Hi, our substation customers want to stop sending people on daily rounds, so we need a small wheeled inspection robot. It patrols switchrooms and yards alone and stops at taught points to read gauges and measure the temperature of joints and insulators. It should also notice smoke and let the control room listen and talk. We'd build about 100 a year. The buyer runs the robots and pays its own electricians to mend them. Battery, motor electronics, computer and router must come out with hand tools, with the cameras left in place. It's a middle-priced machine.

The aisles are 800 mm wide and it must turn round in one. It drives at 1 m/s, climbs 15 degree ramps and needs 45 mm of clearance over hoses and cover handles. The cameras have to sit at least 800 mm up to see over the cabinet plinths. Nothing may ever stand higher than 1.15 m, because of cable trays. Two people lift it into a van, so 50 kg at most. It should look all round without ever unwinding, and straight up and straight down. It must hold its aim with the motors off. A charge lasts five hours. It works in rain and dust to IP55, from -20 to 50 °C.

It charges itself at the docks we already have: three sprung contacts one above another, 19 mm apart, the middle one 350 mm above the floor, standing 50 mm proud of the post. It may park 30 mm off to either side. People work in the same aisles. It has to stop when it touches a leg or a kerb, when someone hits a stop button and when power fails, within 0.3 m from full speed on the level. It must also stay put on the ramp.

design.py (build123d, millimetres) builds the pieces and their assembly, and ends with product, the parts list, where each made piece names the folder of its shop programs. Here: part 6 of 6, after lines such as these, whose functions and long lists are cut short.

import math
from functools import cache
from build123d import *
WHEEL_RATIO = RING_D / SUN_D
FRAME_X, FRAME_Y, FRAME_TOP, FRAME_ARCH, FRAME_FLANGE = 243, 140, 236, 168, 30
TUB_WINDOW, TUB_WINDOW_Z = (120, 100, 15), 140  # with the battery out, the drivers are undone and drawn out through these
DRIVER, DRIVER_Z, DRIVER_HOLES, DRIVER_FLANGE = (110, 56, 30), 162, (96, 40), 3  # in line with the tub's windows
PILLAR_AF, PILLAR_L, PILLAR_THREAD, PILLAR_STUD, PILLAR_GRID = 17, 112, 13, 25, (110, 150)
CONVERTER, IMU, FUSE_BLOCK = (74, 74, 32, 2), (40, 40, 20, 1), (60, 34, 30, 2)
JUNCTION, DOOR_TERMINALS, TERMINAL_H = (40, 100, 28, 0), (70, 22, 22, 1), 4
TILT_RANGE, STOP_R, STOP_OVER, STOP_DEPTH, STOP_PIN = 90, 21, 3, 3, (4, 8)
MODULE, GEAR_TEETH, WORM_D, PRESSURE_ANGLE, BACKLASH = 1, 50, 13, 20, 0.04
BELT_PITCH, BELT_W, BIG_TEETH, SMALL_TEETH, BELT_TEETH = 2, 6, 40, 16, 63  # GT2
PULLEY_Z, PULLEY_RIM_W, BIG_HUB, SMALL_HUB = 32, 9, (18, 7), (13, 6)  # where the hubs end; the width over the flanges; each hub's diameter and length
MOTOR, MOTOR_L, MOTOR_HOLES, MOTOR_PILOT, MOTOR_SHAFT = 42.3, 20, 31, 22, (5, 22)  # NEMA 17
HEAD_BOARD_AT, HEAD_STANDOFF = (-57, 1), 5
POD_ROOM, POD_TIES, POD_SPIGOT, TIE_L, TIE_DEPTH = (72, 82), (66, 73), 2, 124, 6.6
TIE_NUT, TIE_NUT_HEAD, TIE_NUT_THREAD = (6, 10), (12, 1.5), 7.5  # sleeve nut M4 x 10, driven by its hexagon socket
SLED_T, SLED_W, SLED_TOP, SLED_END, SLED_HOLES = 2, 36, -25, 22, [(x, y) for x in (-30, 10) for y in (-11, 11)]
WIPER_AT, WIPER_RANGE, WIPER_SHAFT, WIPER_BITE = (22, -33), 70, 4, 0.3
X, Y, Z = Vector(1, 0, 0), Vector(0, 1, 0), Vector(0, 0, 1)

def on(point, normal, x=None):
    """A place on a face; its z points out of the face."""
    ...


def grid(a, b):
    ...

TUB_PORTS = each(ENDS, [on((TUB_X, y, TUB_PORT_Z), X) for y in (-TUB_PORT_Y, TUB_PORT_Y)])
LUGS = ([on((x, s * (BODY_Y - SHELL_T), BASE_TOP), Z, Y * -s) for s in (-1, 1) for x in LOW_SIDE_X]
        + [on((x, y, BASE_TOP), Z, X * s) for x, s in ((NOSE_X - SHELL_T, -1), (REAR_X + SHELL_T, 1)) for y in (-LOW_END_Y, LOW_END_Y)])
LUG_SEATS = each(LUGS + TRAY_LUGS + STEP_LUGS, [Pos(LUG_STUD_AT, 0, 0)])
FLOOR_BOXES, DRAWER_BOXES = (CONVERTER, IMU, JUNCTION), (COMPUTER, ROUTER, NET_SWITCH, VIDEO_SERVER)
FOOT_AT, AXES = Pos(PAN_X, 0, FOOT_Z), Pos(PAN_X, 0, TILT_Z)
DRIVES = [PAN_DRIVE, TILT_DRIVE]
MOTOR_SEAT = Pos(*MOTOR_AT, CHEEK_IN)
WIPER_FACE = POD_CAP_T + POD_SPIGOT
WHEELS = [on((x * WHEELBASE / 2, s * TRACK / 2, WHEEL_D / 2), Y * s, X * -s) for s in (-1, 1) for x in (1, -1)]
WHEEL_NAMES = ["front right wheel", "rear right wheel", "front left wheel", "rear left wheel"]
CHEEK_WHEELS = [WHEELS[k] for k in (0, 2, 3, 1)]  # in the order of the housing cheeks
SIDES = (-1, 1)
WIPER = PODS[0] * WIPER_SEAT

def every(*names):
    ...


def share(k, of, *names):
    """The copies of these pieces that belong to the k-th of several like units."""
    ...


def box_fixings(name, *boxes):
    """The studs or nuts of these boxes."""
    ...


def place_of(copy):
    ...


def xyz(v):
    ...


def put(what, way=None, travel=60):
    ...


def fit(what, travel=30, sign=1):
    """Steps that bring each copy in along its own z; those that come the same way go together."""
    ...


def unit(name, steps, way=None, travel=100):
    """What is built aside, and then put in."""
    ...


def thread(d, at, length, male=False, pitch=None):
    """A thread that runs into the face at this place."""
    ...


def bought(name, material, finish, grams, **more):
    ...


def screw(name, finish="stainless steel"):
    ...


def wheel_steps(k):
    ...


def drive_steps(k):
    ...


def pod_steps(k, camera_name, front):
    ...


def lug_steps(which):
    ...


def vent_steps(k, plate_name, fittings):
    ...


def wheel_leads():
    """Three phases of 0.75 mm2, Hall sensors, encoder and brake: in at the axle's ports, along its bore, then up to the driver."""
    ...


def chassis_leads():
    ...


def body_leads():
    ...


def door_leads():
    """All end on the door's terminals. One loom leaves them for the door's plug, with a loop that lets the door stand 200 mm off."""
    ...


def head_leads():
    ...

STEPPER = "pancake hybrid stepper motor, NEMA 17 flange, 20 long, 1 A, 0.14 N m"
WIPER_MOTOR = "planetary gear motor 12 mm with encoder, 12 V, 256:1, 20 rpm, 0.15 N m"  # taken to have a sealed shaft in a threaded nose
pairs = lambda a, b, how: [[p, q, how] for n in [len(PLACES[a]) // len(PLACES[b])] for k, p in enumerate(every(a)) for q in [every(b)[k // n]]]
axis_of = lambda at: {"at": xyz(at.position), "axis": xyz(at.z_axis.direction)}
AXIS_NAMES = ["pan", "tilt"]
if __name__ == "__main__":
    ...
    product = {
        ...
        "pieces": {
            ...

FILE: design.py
            "Stepper motor": bought(STEPPER, "laminated steel", "black paint", 120, threads=[thread(3, Pos(x, y), 4.5) for x, y in grid(MOTOR_HOLES, MOTOR_HOLES)]),
            "Stepper shaft": bought(STEPPER, "stainless steel 303", "ground steel", 5),
            "Worm pulley": bought("timing pulley GT2, 40 teeth, 6 mm belt, bore 8", "aluminium 6061", "aluminium", 14.7, threads=[thread(4, on((BIG_HUB[0] / 2, 0, BIG_HUB[1] / 2), X), 5)]),
            "Motor pulley": bought("timing pulley GT2, 16 teeth, 6 mm belt, bore 5", "aluminium 6061", "aluminium", 3.3, threads=[thread(3, on((SMALL_HUB[0] / 2, 0, SMALL_HUB[1] / 2), X), 4)]),
            "Timing belt": bought(f"timing belt GT2, 6 wide, endless, {BELT_TEETH} teeth", "rubber", "black rubber", 1, flexible=True),
            "Head standoff": bought("hexagon standoff M3 x 5, male 4", "brass", "brass", 0.8, threads=[thread(3, Pos(0, 0, 0), 4, True), thread(3, Pos(0, 0, HEAD_STANDOFF), 4.5)]),
            "Zoom camera": bought("zoom camera block, 1920 x 1080, 12 V 4 W", "aluminium and glass", "black paint", 240, threads=[thread(3, on((x, y, SLED_TOP), -Z), 6) for x, y in SLED_HOLES]),
            "Thermal camera": bought("thermal camera core 384 x 288 with lens, 12 V 2 W", "aluminium and germanium", "black paint", 170, threads=[thread(3, on((x, y, SLED_TOP), -Z), 6) for x, y in SLED_HOLES]),
            "Zoom window": bought("coated glass window 42 x 2", "glass", "#242424 plastic", 7),
            "Lamp window": bought("coated glass window 24 x 2", "glass", "#242424 plastic", 2),
            "Thermal window": bought("chalcogenide glass window 39 x 2 for 8 to 14 um, carbon coated", "glass", "#242424 plastic", 10),
            "Camera lamp": bought("LED lamp module 18 x 14 with lens, 12 V 2 W", "aluminium", "aluminium", 8),
            "Wiper motor": bought(WIPER_MOTOR, "steel", "steel", 22, threads=[thread(8, Pos(0, 0, WIPER_FACE), WIPER_FACE, True)]),
            "Wiper shaft": bought(WIPER_MOTOR, "stainless steel", "stainless steel", 2),
            "Wiper blade": bought("EPDM wiper rubber 4 x 4.3, cut to 49", "rubber EPDM", "black rubber", 0.6),

            # Every screw in metal is set with medium thread lock, whether its name says so or not; those in or on plastics go in dry
            "Bumper screw, thread lock": screw("ISO7380 M4x10", "black zinc flake"),
            "Bracket screw": screw("ISO4017 M6x20", "black zinc flake"),
            "Bracket nut": screw("CLINCH M6"),
            "Keeper screw": screw("ISO7380 M5x16", "black zinc flake"),
            "Brake screw": screw("ISO10642 M3x8"),
            "Inner cover screw": screw("ISO10642 M3x10"),
            "Outer cover screw": screw("ISO10642 M3x10"),
            "Earth screw": screw("ISO7380 M3x6", "black zinc flake"),
            "Driver stud": screw("STUD M4x12"),
            "Driver nut": screw("ISO10511 M4"),
            "Board standoff": screw("STANDOFF M3x8"),
            "Power board screw": screw("ISO4762 M3x6"),
            "Hatch standoff": screw("STANDOFF M3x4"),
            "Hatch screw": screw("ISO10642 M3x10", "black zinc flake"),
            "Deck standoff": screw("STANDOFF M4x4"),
            "Rail screw": screw("ISO10642 M4x20"),
            "Rail dowel": screw("ISO2338 6x12"),
            "Mast dowel": screw("ISO2338 6x12"),
            "Side cover screw": screw("ISO7380 M4x16"),
            "Side cover nut": screw("CLINCH M4"),
            "Lower cover screw": screw("ISO7380 M3x10", "black zinc flake"),
            "Base screw, thread lock": screw("ISO4762 M6x12"),
            "Pillar screw": screw("ISO4762 M6x12"),
            "Pillar stud": screw(f"ROD M6x{PILLAR_STUD}"),
            "Top plate screw": screw("ISO10642 M6x16"),
            "Box stud": screw("STUD M4x12"),
            "Box nut": screw("ISO10511 M4"),
            "Lug stud": screw("STUD M5x16"),
            "Lug washer": screw("ISO7089 M5"),
            "Lug nut": screw("ISO7040 M5"),
            "Drawer screw": screw("ISO4762 M4x10"),
            "Drawer nut": screw("CLINCH M4"),
            "Catch screw": screw("TAPPING 2.9x9.5"),
            "Door standoff": screw("STANDOFF M4x4"),
            "Door screw": screw("ISO7380 M4x6", "black zinc flake"),
            "Shell screw, thread lock": screw("ISO7380 M3x10", "black zinc flake"),
            "Vent screw": screw("ISO7380 M5x12", "black zinc flake"),
            "Vent standoff": screw("STANDOFF M5x6"),
            "Fan screw": screw("ISO4762 M4x55"),
            "Fan nut": screw("ISO10511 M4"),
            "Chamber screw": screw("TAPPING 2.9x9.5"),
            "Sensor board screw": screw("TAPPING 2.9x9.5"),
            "Nose pod screw": screw("TAPPING 2.9x9.5"),
            "Tail pod screw": screw("TAPPING 2.9x9.5"),
            "Drop sensor screw": screw("TAPPING 2.9x9.5"),
            "Charging block screw": screw("ISO10642 M4x16"),
            "Charging block nut": screw("CLINCH M4"),
            "Strip screw": screw("ISO10642 M3x16"),
            "Strip nut": screw("ISO10511 M3"),
            "Mast screw": screw("ISO4762 M6x16"),
            "Scanner bracket screw": screw("ISO7380 M4x12", "black zinc flake"),
            "Scanner bracket nut": screw("CLINCH M4"),
            "Lidar screw": screw("ISO10642 M3x12"),
            "Adapter screw": screw("ISO10642 M4x16", "black zinc flake"),
            "Foot screw": screw("ISO10642 M6x20"),
            "Neck screw": screw("ISO4762 M3x8", "black zinc flake"),
            "Post screw": screw("ISO10642 M4x12"),
            "Slip ring screw": screw("ISO4762 M3x8"),
            "Plate screw": screw("ISO10642 M3x16"),
            "Plate dowel": screw("ISO2338 3x10"),
            "Lid screw": screw("ISO7380 M3x8"),
            "Pan encoder screw": screw("ISO10642 M3x12"),
            "Tilt encoder screw": screw("ISO10642 M3x20"),
            "Pan carrier screw": screw("ISO7380 M4x10"),
            "Tilt carrier screw": screw("ISO7380 M4x12"),
            "Worm pulley screw": screw("ISO4026 M4x4", "blackened steel"),
            "Motor screw": screw("ISO4762 M3x8"),
            "Motor pulley screw": screw("ISO4026 M3x4", "blackened steel"),
            "Head board screw": screw("ISO4762 M3x5"),
            "Pod hub screw": screw("ISO10642 M4x10"),
            **dict.fromkeys(("Pod set screw", "Jack screw"), bought("cone-point set screw ISO 4027 M4x6", "stainless steel", "stainless steel", 0.4, threads=[thread(4, Pos(0, 0, 0), 4, True)])),
            "Key plug": screw("ISO4026 M6x6"),
            "Wiper pin": screw("ISO2338 2.5x8"),
            "Stop pin": screw("ISO2338 4x8"),
            "Tie rod, thread lock": screw(f"ROD M4x{TIE_L}"),
            "Tie nut": bought("stainless sleeve nut M4 x 10 with flat head 12 and hexagon socket 3", "stainless steel", "stainless steel", 2.8, threads=[thread(4, on((0, 0, -TIE_NUT[1]), -Z), TIE_NUT_THREAD)]),
            "Sled screw, thread lock": screw("ISO4762 M3x8"),
            "Camera screw, thread lock": screw("ISO4762 M3x6"),
            "Hood screw, thread lock": screw("ISO7380 M3x6"),
        },
        "bodies": {
            "chassis": ["Tub-1"],
            **{name: share(k, 4, "Tyre", "Rim", "Outer cover", "Inner cover", "Gearbox ring", "Wheel encoder ring", "Inner bearing outer ring", "Outer bearing outer ring", "Wheel seal",
                           "Inner cover screw", "Outer cover screw") for k, name in enumerate(WHEEL_NAMES)},
            **{f"{name} rotor": share(k, 4, "Rotor bell", "Hub rotor", "Rotor bearing outer ring", "Gearbox sun", "Brake disc") for k, name in enumerate(WHEEL_NAMES)},
            "head": every("Head frame", "Pan spindle", "Neck screw", "Pan bearing inner ring", "Spindle circlip", "Slip ring rotor", "Left plate", "Right plate", "Plate O-ring",
                          "Plate screw", "Plate dowel", "Encoder body", "Pan encoder screw", "Tilt encoder screw", "Worm carrier", "Pan carrier screw", "Tilt carrier screw",
                          "Worm bearing outer ring", "Stepper motor", "Motor screw", "Timing belt", "Head standoff", "Head board", "Head board screw",
                          "Jack screw", "Key plug", "Tilt bearing outer ring", "Tilt seal", "Head lid", "Lid gasket", "Lid screw"),
            **{f"{name} worm": share(k, 2, "Worm", "Worm bearing inner ring", "Worm circlip", "Worm pulley", "Worm pulley screw") for k, name in enumerate(AXIS_NAMES)},
            **{f"{name} rotor": share(k, 2, "Stepper shaft", "Motor pulley", "Motor pulley screw") for k, name in enumerate(AXIS_NAMES)},
            "pods": every("Tilt shaft", "Shaft port bush", "Shaft end bush", "Shaft O-ring", "Pod gasket", "Tilt bearing inner ring", "Pod hub", "Pod hub screw", "Pod set screw",
                          "Stop pin", "Pod tube", "Rear cap", "Zoom cap", "Thermal cap", "Tie rod, thread lock", "Tie nut", "Camera sled", "Sled screw, thread lock", "Zoom camera",
                          "Thermal camera", "Camera screw, thread lock", "Zoom window", "Thermal window", "Lamp window", "Camera lamp", "Left hood", "Right hood",
                          "Hood screw, thread lock", "Wiper motor", "Wiper pin") + share(1, 2, "Worm wheel", "Worm wheel key", "Encoder rotor"),
            "wiper": every("Wiper shaft", "Wiper hub", "Wiper arm", "Blade holder", "Wiper blade"),
        },
        "joins": [
            # MIG in the steel frame, TIG in the aluminium; the shell's seams are ground flush
            *[pair for piece in ("Battery cradle", "Frame side", "Housing cheek", "Axle housing") for pair in pairs(piece, "Tub", "weld")],
            *pairs("Housing cheek", "Axle housing", "weld"), ["Front bumper plate-1", "Axle housing-1", "weld"], ["Rear bumper plate-1", "Axle housing-2", "weld"],
            *[[side, housing, "weld"] for side in every("Frame side") for housing in every("Axle housing")],
            *[[side, cross, "weld"] for side in every("Right panel", "Left panel") for cross in every("Nose panel", "Brow panel", "Roof panel")],
            ["Brow panel-1", "Nose panel-1", "weld"], ["Brow panel-1", "Roof panel-1", "weld"], ["Mast foot-1", "Mast tube-1", "weld"], ["Mast cap-1", "Mast tube-1", "weld"],
            # Bonded and pressed
            *pairs("Tyre", "Rim", "glue"), *pairs("Hub rotor", "Rotor bell", "glue"), *pairs("Hub stator", "Stator carrier", "glue"), *pairs("Wheel encoder head", "Stator carrier", "glue"),
            *pairs("Wheel encoder ring", "Inner cover", "glue"), *pairs("Stator carrier", "Axle", "press"), *pairs("Rotor bearing inner ring", "Axle", "glue"), *pairs("Gearbox carrier", "Axle", "glue"),
            *pairs("Wheel seal", "Inner cover", "press"), *pairs("Axle key", "Axle", "press"),
            *pairs("Inner bearing outer ring", "Inner cover", "press"), *pairs("Outer bearing outer ring", "Outer cover", "press"), *pairs("Rotor bearing outer ring", "Rotor bell", "press"),
            *pairs("Safety edge", "Bumper bar", "glue"), *[[copy, wall, "snap"] for copy, wall in zip(every("Grommet"), len(TUB_PORTS) * ["Tub-1"] + ["Mast tube-1"])],
            *[[copy, panel, "snap"] for copy, panel in zip(every("Skin grommet"), 3 * ["Axle housing-1"] + 3 * ["Axle housing-2"] + every("Nose panel", "Rear door"))],
            *pairs("Bumper bush", "Bumper bar", "glue"), *pairs("Brake lead sleeve", "Stator carrier", "glue"), *pairs("Axle sleeve", "Axle", "glue"), *pairs("Axle bush", "Axle", "glue"),
            *pairs("Shaft port bush", "Tilt shaft", "glue"), *pairs("Shaft end bush", "Tilt shaft", "glue"),
            *pairs("Battery pad", "Tub", "glue"), *pairs("Hatch seal", "Side hatch", "glue"), ["Hatch pad-1", "Side hatch-2", "glue"],
            *[[f"{piece}-{k + 1}", plate, "glue"] for piece in ("Vent seal", "Rain trap") for k, plate in enumerate(every("Speaker plate", "Chamber plate"))],
            ["Deck seal-1", "Deck-1", "glue"], ["Plug collar-1", "Deck-1", "glue"], ["Collar seal-1", "Plug collar-1", "glue"],
            # Flange sealant, not glue: screws hold these faces, and they part again. It lies under the screw heads in outer walls too
            *pairs("Inner cover", "Rim", "glue"), *pairs("Outer cover", "Rim", "glue"),
            *[[f"Wheel bracket-{WHEELS.index(at) + 1}", wall, "glue"] for k, at in enumerate(CHEEK_WHEELS) for wall in (f"Housing cheek-{k + 1}", f"Axle housing-{k // 2 + 1}")],
            *[pair for a, b in (("Nose pod", "Nose panel"), ("Tail pod", "Rear door"), ("Roof ring", "Roof panel"), ("Charging strip", "Charging block"), ("Scanner bracket", "Mast tube"), ("Mast foot", "Top plate"), ("Head foot", "Adapter"),
                                ("Pan spindle", "Head frame"), ("Pod hub", "Pod tube"), ("Rail", "Deck")) for pair in pairs(a, b, "glue")], ["Gas chamber-1", "Chamber plate-1", "glue"],
            # Self-clinching nuts, studs and standoffs
            *pairs("Bracket nut", "Housing cheek", "press"), *pairs("Board standoff", "Battery cradle", "press"), *pairs("Charging block nut", "Rear door", "press"),
            *pairs("Door standoff", "Roof panel", "press"), *pairs("Drawer nut", "Middle tray", "press"), *pairs("Driver stud", "Axle housing", "press"),
            *[pair for piece in ("Hatch standoff", "Deck standoff", "Side cover nut") for pair in pairs(piece, "Frame side", "press")], *pairs("Scanner bracket nut", "Mast tube", "press"),
            *[[copy, plate, "press"] for plate, boxes in (("Base plate-1", FLOOR_BOXES), ("Drawer-1", DRAWER_BOXES), ("Middle tray-1", [FUSE_BLOCK]), ("Rear door-1", [DOOR_TERMINALS]))
              for copy in box_fixings("Box stud", *boxes)],
            *[[copy, "Base plate-1" if k < len(LUGS) else "Upper tray-1", "press"] for k, copy in enumerate(every("Lug stud"))],
            *[[copy, plate, "press"] for copy, plate in zip(every("Shell nut"), every("Shell lug", "Tray lug", "Step lug"))],
            *[[copy, panel, "press"] for k, panel in enumerate(every("Right panel", "Left panel")) for copy in share(k, 2, "Vent standoff")],
            # Lamps, windows, seals and the head's bearings
            ["Strip lamp-1", "Deck-1", "glue"], *pairs("Reflector", "Deck", "glue"), *[[f"{lamp}-{k + 1}", f"{cover}-1", "glue"] for lamp in ("Front lamp", "Rear lamp") for k, cover in enumerate(("Right cover", "Left cover"))],
            ["Base seal-1", "Base plate-1", "glue"], ["Door seal-1", "Rear door-1", "glue"], ["Roof seal-1", "Top plate-1", "glue"], *pairs("Filter mat", "Vent cover", "glue"),
            ["Speaker-1", "Speaker plate-1", "glue"], ["Microphone-1", "Speaker plate-1", "glue"], ["Nose window-1", "Nose pod-1", "glue"], ["Nose window-2", "Tail pod-1", "glue"],
            ["Window tape-1", "Mast tube-1", "glue"], ["Window tape-1", "Mast window-1", "glue"], *pairs("Antenna", "Mast window", "glue"),
            *pairs("Pan bearing inner ring", "Pan spindle", "press"), ["Pan seal-1", "Head foot-1", "press"],
            ["Spindle circlip-1", "Pan spindle-1", "snap"], ["Post circlip-1", "Pan post-1", "snap"], *pairs("Worm circlip", "Worm", "snap"),
            # A retaining compound that lets go again; it takes the keys' play out of the worm wheels
            *[[f"{piece}-{k + 1}", shaft, "glue"] for piece in ("Encoder rotor", "Worm wheel") for k, shaft in enumerate(every("Pan post", "Tilt shaft"))],
            ["Worm wheel key-1", "Pan post-1", "press"], ["Worm wheel key-2", "Tilt shaft-1", "press"],
            *pairs("Worm bearing inner ring", "Worm", "press"), *pairs("Worm bearing outer ring", "Worm carrier", "press"), *pairs("Plate dowel", "Head frame", "press"),
            *pairs("Stop pin", "Pod hub", "press"), *pairs("Wiper pin", "Zoom cap", "press"), *pairs("Rail dowel", "Rail", "press"), *pairs("Mast dowel", "Top plate", "press"),
            *[[f"{piece}-{k + 1}", f"{plate}-1", "press"] for piece in ("Tilt bearing outer ring", "Tilt seal") for k, plate in enumerate(("Left plate", "Right plate"))],
            *[[copy, "Zoom cap-1", "glue"] for copy in every("Zoom window", "Lamp window", "Camera lamp")], ["Thermal window-1", "Thermal cap-1", "glue"],  # with silicone
            ["Wiper hub-1", "Wiper shaft-1", "glue"], ["Wiper arm-1", "Wiper hub-1", "glue"], ["Blade holder-1", "Wiper arm-1", "glue"], ["Wiper blade-1", "Blade holder-1", "glue"],
        ],
        "joints": [
            *[{"name": body, "type": "hinge", "on": "chassis", "moves": body, "at": xyz(at.position), "axis": [0, 1, 0]} for name, at in zip(WHEEL_NAMES, WHEELS) for body in (name, f"{name} rotor")],
            {"name": "pan", "type": "hinge", "on": "chassis", "moves": "head", **axis_of(AXES)},
            {"name": "tilt", "type": "hinge", "on": "head", "moves": "pods", "at": xyz(AXES.position), "axis": [0, -1, 0], "range": [-TILT_RANGE, TILT_RANGE]},
            *[{"name": f"{name} worm", "type": "hinge", "on": "head", "moves": f"{name} worm", **axis_of(at)} for name, at in zip(AXIS_NAMES, DRIVES)],
            *[{"name": f"{name} rotor", "type": "hinge", "on": "head", "moves": f"{name} rotor", **axis_of(at * MOTOR_SEAT)} for name, at in zip(AXIS_NAMES, DRIVES)],
            {"name": "wiper", "type": "hinge", "on": "pods", "moves": "wiper", **axis_of(WIPER), "range": [0, WIPER_RANGE]},
        ],
        "stops": [{"joint": "wiper", "at": at, "between": ["Wiper hub-1", pin]} for at, pin in zip((0, WIPER_RANGE), every("Wiper pin"))],
        "couples": [
            *[{"follows": f"{name} rotor", "drive": name, "ratio": -WHEEL_RATIO, "between": share(k, 4, "Gearbox sun", "Gearbox ring"), "unit": True} for k, name in enumerate(WHEEL_NAMES)],
            *[{"follows": f"{name} worm", "drive": name, "ratio": sign * GEAR_TEETH, "between": share(k, 2, "Worm", "Worm wheel")} for k, (name, sign) in enumerate(zip(AXIS_NAMES, (-1, 1)))],
            *[{"follows": f"{name} rotor", "drive": f"{name} worm", "between": share(k, 2, "Motor pulley", "Worm pulley"), "belt": f"Timing belt-{k + 1}"} for k, name in enumerate(AXIS_NAMES)],
        ],
        # The worms run in EP grease and lock pan and tilt, so these have no brake. A wheel's brake gives 5.2 N m through its gearbox.
        "drives": [
            *[{"joint": name, "by": share(k, 4, "Hub stator", "Hub rotor"), "rated": 5.5, "peak": 14, "speed": 820, "brake": True} for k, name in enumerate(WHEEL_NAMES)],
            *[{"joint": name, "by": share(k, 2, "Stepper motor", "Stepper shaft"), "rated": 2.5, "peak": 4.5, "speed": speed} for k, (name, speed) in enumerate(zip(AXIS_NAMES, (30, 40)))],
            {"joint": "wiper", "by": every("Wiper motor", "Wiper shaft"), "rated": 0.05, "peak": 0.15, "speed": 120},
        ],
        "rolls": {"along": [1, 0, 0], "wheels": [[name, tyre] for name, tyre in zip(WHEEL_NAMES, every("Tyre"))]},
        "tools": [{"on": "Zoom window-1", "at": xyz(place_of("Zoom window-1").position), "payload_kg": 0}],  # it carries only its own cameras

        # Rails: battery 25.6 V, 30 A fuse -> power board, main relay. Drives: 24 V through two stop relays in series, precharged by a third; 15 A fuse for each driver.
        # Head's motors: 12 V, 2 A, made behind the stop relays -> deck plug 1 -> junction block -> slip ring -> head board. Body: 24 V, 7.5 A fuse -> plug 1 -> junction block -> converter
        # -> 12 V, 10 A -> fuse block: computer 5 A, router 2 A, video server and switch 2 A, head's cameras and controller 2 A (by the slip ring; 3.3 V on board), lidar 2 A, fans and range sensors 1 A.
        # Charge: strips or socket, 29.2 V 5 A -> door plug -> plug 1 -> diodes for each -> 7.5 A fuse -> battery, which warms itself from the charger in frost before it takes charge.
        # Both are read ahead of their diodes, and a charger on the socket holds the stop relays open by wire.
        # Hub motors, their brakes and encoders: front and rear driver, six leads through each axle. Lamps: the drivers' outputs. Drivers, battery gauge, power board: CAN by plug 2.
        # Stop buttons, the rear one (door plug) and the front one in series at the junction block, then plug 2: contacts A feed one stop relay, contacts B the other and the precharge relay; without them all seven drives lose their supply. The brakes and the
        # drivers' safe torque off inputs are fed apart from the drives, 24 V 0.9 A through contact A and a contact of the precharge relay, by the bus cables: either contact closes the brakes,
        # Main switch: door plug, plug 2, main relay. Safety edges: a window comparator on the power board drops the same relays if one is pressed, shorted or cut; the controller can
        # bridge it for two seconds to back away. The edges meet legs and kerbs at both ends, the front one 14 mm ahead of the nose pod; the long sides have none.
        # The lidar slows the robot to 0.1 m/s near anything, and stops it short. The mast hides the way astern from it: there two ultrasonic sensors and the tail's drop sensor watch,
        # and the robot reverses at 0.1 m/s at most, from which it stops in 9 mm.
        # Release button (door plug, plug 2): while it is held, the battery or a charger feeds the drivers' brake release inputs, switched on or not, and the robot can be pushed.
        # Steppers, pan and tilt encoders, wiper motor and camera lamps: head board, on the video server's RS-485; after a power cut the wiper creeps to its parking pin until its encoder stands.
        # Cameras: head board, slip ring, video server. Video server, router and computer: Ethernet switch. Lidar: the computer's second Ethernet port.
        # Inertial unit, drop sensors and ultrasonic sensors: CAN and 12 V at the junction block. Sensor board: RS-485. Speaker, microphone: computer. Fans: 12 V at the junction block.
        # The nose sensor, the front stop button and the roof antenna are plugged in through the door once the shell is on.
        # Cable ties, and the in-line plugs of wheels, lamps and fans, aren't drawn
        "cables": [*wheel_leads(), *chassis_leads(), *body_leads(), *door_leads(), *head_leads()],
        # Frame, shell and mast are each welded and coated as soon as their metal pieces and self-clinching fasteners are together
        "order": [
            put("Tub-1"), *unit("cradle", [put("Battery cradle-1"), *fit(every("Board standoff"), 15, -1)], Z, 180),
            *[step for k, s in enumerate(SIDES) for step in unit(f"frame side {k + 1}", [
                put(f"Frame side-{k + 1}"), *fit(share(k, 2, "Hatch standoff", "Deck standoff"), 10, -1), *fit(share(k, 2, "Side cover nut"), 10)], Y * s, 60)],
            *[step for k, way in enumerate((X, X, -X, -X)) for step in unit(f"cheek {k + 1}", [put(f"Housing cheek-{k + 1}"), *fit(share(k, 4, "Bracket nut"))], way, 60)],
            *[step for k, way in enumerate((X, -X)) for step in unit(f"axle housing {k + 1}", [put(f"Axle housing-{k + 1}"), *fit(share(k, 2, "Driver stud"), 15, -1)], way - Z, 200)],
            put("Front bumper plate-1", X), put("Rear bumper plate-1", -X), *fit(every("Earth screw"), 15),
            put(every("Bumper bar"), -Z), *fit(every("Bumper screw, thread lock")), put("Safety edge-1", X), put("Safety edge-2", -X), *fit(every("Bumper bush") + every("Grommet")[:-1] + every("Skin grommet")[:-2], 8),
            *fit(every("Wheel bracket"), 80), *fit(every("Bracket screw")),
            *[step for k in range(4) for step in wheel_steps(k)],
            {"put": every("Battery pad"), "path": [[0, 0, 14], [0, 260, 0]]}, put("Power board-1", -Y), *fit(every("Power board screw"), 60),
            *unit("deck", [put("Deck-1"), *fit(every("Strip lamp", "Reflector", "Plug collar")), put(every("Deck seal", "Panel socket")[:-1], -Z, 100), *fit(every("Collar seal", "Socket nut")[:-1])], Z),
            put(every("Rail"), Z), *fit(every("Rail screw", "Rail dowel")),
            # The drivers go in as they are changed: by the battery hatch and the tub's windows
            *[step for k, end in enumerate((1, -1)) for step in (
                {"put": [f"Motor driver-{k + 1}"], "path": [[-end * DRIVER[2], 0, 0], [0, 0, TUB_WINDOW_Z + 10 - DRIVER_Z], [-end * (FRAME_X - 2 * DRIVER[2]), 0, 0], [0, 260, 0]]},
                {"put": share(k, 2, "Driver nut"), "path": [[-end * (FRAME_X - DRIVER[2]), 0, 0], [0, 260, 0]]})],
            put("Battery-1", Y, 260),
            *unit("fuse hatch", [put("Side hatch-1"), put("Hatch seal-1", Y)], -Y), *unit("battery hatch", [put("Side hatch-2"), put(["Hatch seal-2", "Hatch pad-1"], -Y)], Y), *fit(every("Hatch screw")),
            put("Lower cover-1", -Y), put("Lower cover-2", Y), *fit(every("Lower cover screw")),
            put("Right cover-1", -Y), put("Left cover-1", Y), *fit(every("Side cover screw", "Front lamp", "Rear lamp")),
            *unit("base", [put("Base plate-1"), *fit(box_fixings("Box stud", *FLOOR_BOXES) + every("Lug stud")[:len(LUGS)], 20, -1), put("Base seal-1", Z), *lug_steps(range(len(LUGS))),
                           put(share(0, 3, "Pillar"), Z), *fit(every("Pillar screw")),
                           put(every("Converter", "Inertial unit", "Junction block"), Z, 130), *fit(box_fixings("Box nut", *FLOOR_BOXES))], Z),
            *fit(every("Base screw, thread lock")), *fit(every("Cable plug")[:-1]), put(share(0, 2, "Pillar stud"), Z),
            *unit("middle tray", [put("Middle tray-1"), *fit(every("Drawer nut"), 10), *fit(box_fixings("Box stud", FUSE_BLOCK) + ["Panel socket-3"], 20, -1), *fit(["Fuse block-1", "Socket nut-3"]),
                                  *fit(box_fixings("Box nut", FUSE_BLOCK)), put("Drawer catch-1", Z), *fit(every("Catch screw"))], Z),
            put(share(1, 3, "Pillar"), Z), put(share(1, 2, "Pillar stud"), Z),
            *unit("upper tray", [put("Upper tray-1"), *fit(every("Lug stud")[len(LUGS):], 20, -1), *lug_steps(range(len(LUGS), len(LUG_SEATS)))], Z), put(share(2, 3, "Pillar"), Z),
            put("Top plate-1", Z), *fit(every("Top plate screw", "Mast dowel")), put("Roof seal-1", Z),
            # The welded shell is measured, and the lugs are set to it before it is lowered
            *unit("shell", [
                put("Nose panel-1"), put("Brow panel-1", X + Z), *unit("roof panel", [put("Roof panel-1"), *fit(every("Door standoff"), 8, -1)], Z - X, 60),
                *[step for k, panel in enumerate(("Right panel", "Left panel")) for step in unit(panel.lower(), [
                    put(f"{panel}-1"), *fit(share(k, 2, "Vent standoff"), sign=-1)], Y * SIDES[k], 120)],
                *fit(every("Skin grommet")[-2:-1], 8),
                *unit("nose pod", [put("Nose pod-1"), *fit(["Nose window-1"]), *fit(["Drop sensor-1"], 60), *fit(share(0, 2, "Drop sensor screw"))], X), *fit(every("Nose pod screw")),
                *fit(every("Puck antenna"), 60), *fit(every("Puck nut"), 60), *fit(["Stop button-2"], 60), *fit(["Switch nut-6"], 60),
            ], Z, 380), *fit(every("Shell screw, thread lock")),
            *unit("mast", [put("Mast tube-1"), *fit(every("Scanner bracket nut"), 10), put("Mast foot-1", -Z), put("Mast cap-1", Z), *fit(every("Grommet")[-1:] + every("Mast O-ring"), 8),
                           *unit("pane", [put("Mast window-1"), put(every("Window tape", "Antenna"), -X)], X)], Z), *fit(every("Mast screw"), 220), put("Roof ring-1", Z, 220),
            put("Scanner bracket-1", X), *fit(every("Scanner bracket screw"), 90), *unit("lidar", [put(every("Lidar body", "Lidar dome")), put("Lidar plug-1", -X)], X, 120), *fit(every("Lidar screw")),
            *unit("head", [
                put("Head frame-1"), *fit(every("Plate dowel")), put("Pan spindle-1", -Z), *fit(every("Neck screw"), 40),
                put(share(0, 2, "Encoder body", "Encoder rotor"), Y, 100), *fit(every("Pan encoder screw")),
                *unit("foot", [put("Head foot-1"), put("Pan seal-1", Z), put(share(1, 2, "Pan bearing inner ring", "Pan bearing outer ring"), -Z), put("Bearing spacer-2", -Z),
                               put(share(0, 2, "Pan bearing inner ring", "Pan bearing outer ring"), -Z)], -Z),
                put("Spindle circlip-1", -Z), put("Bearing spacer-1", -Z), put("Pan post-1", -Z, 90), *fit(every("Post screw")),
                {"put": ["Worm wheel key-1"], "path": [[6, 0, 0], [0, 80, 0]]}, {"put": ["Worm wheel-1"], "path": [[0, 0, 20], [0, 90, 0]]}, {"put": ["Post circlip-1"], "path": [[0, 0, 10], [0, 80, 0]]},
                {"group": "pan drive", "steps": drive_steps(0)}, {"put": ["@pan drive"], "path": [[-3, 0, 4.5], [0, 0, 24], [0, 100, 0]]}, *fit(every("Pan carrier screw"), 50), *fit(["Jack screw-1"], 15),
                *unit("tilt plate", [put("Left plate-1"), put("Plate O-ring-1", -Y), put("Tilt seal-1", Y), put(share(0, 2, "Tilt bearing inner ring", "Tilt bearing outer ring"), -Y),
                                     *unit("tilt shaft", [put("Tilt shaft-1"), put("Worm wheel key-2", X), *fit(every("Shaft port bush", "Shaft end bush")), put("Worm wheel-2", Y)], -Y),
                                     *unit("tilt drive", drive_steps(1), -X), *fit(every("Tilt carrier screw", "Key plug") + ["Jack screw-2"])], Y, 140),
                *unit("board plate", [put("Right plate-1"), put("Plate O-ring-2", Y), put("Tilt seal-2", -Y), put(share(1, 2, "Tilt bearing inner ring", "Tilt bearing outer ring"), Y),
                                      put(share(1, 2, "Encoder body", "Encoder rotor"), Y), *fit(every("Tilt encoder screw")),
                                      *fit(every("Head standoff")), *fit(every("Head board")), *fit(every("Head board screw"))], -Y),
                *fit(every("Plate screw")), put(every("Slip ring body", "Slip ring rotor"), -Z), *fit(every("Slip ring screw"), 40), put("Adapter-1", -Z), *fit(every("Foot screw")),
            ], Z), *fit(every("Adapter screw")),
            *pod_steps(0, "Zoom camera-1", [put("Zoom cap-1"), *fit(every("Wiper pin", "Zoom window", "Lamp window")), put(every("Camera lamp"), -X), put(every("Wiper motor", "Wiper shaft"), -X),
                                            *unit("wiper", [put("Wiper arm-1"), put("Wiper hub-1", -Z, 15), put("Blade holder-1", -X, 15), put("Wiper blade-1", -X)], X)]),
            *pod_steps(1, "Thermal camera-1", [put("Thermal cap-1"), *fit(every("Thermal window"))]),
            # All leads are plugged into the head board through the open top before the lid goes on
            put("Lid gasket-1", Z), put("Head lid-1", Z), *fit(every("Lid screw")), put(every("Left hood", "Right hood"), Z), *fit(every("Hood screw, thread lock")),
            *vent_steps(0, "Speaker plate-1", fit(every("Speaker", "Microphone"))),
            *vent_steps(1, "Chamber plate-1", [*unit("gas chamber", [put("Gas chamber-1"), *fit(every("Sensor board")), *fit(every("Sensor board screw")), put("Chamber membrane-1", Y, 10)], -Y, 40),
                                               *fit(every("Chamber screw"))]),
            *fit(every("Vent screw")),
            # The drawer goes in as it comes out for service: through the door, with mast and head in place
            *unit("drawer", [put("Drawer-1"), *fit(box_fixings("Box stud", *DRAWER_BOXES), 20, -1), *fit(every("Computer", "Router", "Network switch", "Video server")),
                             *fit(box_fixings("Box nut", *DRAWER_BOXES))], -X, 400),
            *fit(every("Drawer screw")), {"put": ["Cable plug-3"], "path": [[-20, 0, 0], [0, -30, 0], [-200, 0, 0]]},
            *unit("rear door", [
                put("Rear door-1"), *fit(every("Charging block nut"), 8), *fit(box_fixings("Box stud", DOOR_TERMINALS), 20, -1), put("Door seal-1", X), *fit(every("Skin grommet")[-1:], 8),
                *unit("tail pod", [put("Tail pod-1"), *fit(["Nose window-2"]), {"put": ["Drop sensor-2"], "path": [xyz(place_of("Drop sensor-2").z_axis.direction * 4), [40, 0, 0]]},
                                   *fit(share(1, 2, "Drop sensor screw"))], -X), *fit(every("Tail pod screw")),
                *fit(every("Door terminals")), *fit(box_fixings("Box nut", DOOR_TERMINALS)),
                *fit(["Stop button-1", *every("Main switch", "Release button", "Ultrasonic sensor", "Charge inlet")], 60), *fit(every("Switch nut")[:-1] + every("Inlet nut", "Inlet cap"), 60),
                *unit("charging block", [put("Charging block-1"), *fit(every("Charging strip")), *fit(every("Strip sleeve")), *fit(every("Strip screw")),
                                         *fit(every("Strip washer")), *fit(every("Strip nut")), put("Charging block O-ring-1", X)], -X),
                *fit(every("Charging block screw")),
            ], -X, 80), *fit(every("Door screw")),
        ],
        "show": [
            {"move": {"roll": 400}, "seconds": 1.5},
            {"move": {"pan": -70, "tilt": 55}, "seconds": 1.5},
            {"move": {"wiper": WIPER_RANGE}, "seconds": 0.5},
            {"move": {"wiper": 0}, "seconds": 0.5},
            {"move": {"pan": 120, "tilt": -40}, "seconds": 2},
            {"move": {"pan": 0, "tilt": 0, "roll": 0}, "seconds": 1.5},
        ],
        # Mass, power, run time, sealing and the limit of the battery's own heater are estimates
        "spec": {"grams": 41000, "volts": 25.6, "watts": 90, "run_hours": 5, "ip": 55, "use": "vehicle, outdoor", "celsius": [-20, 50], "hot": {"Battery-1": 35}},
    }
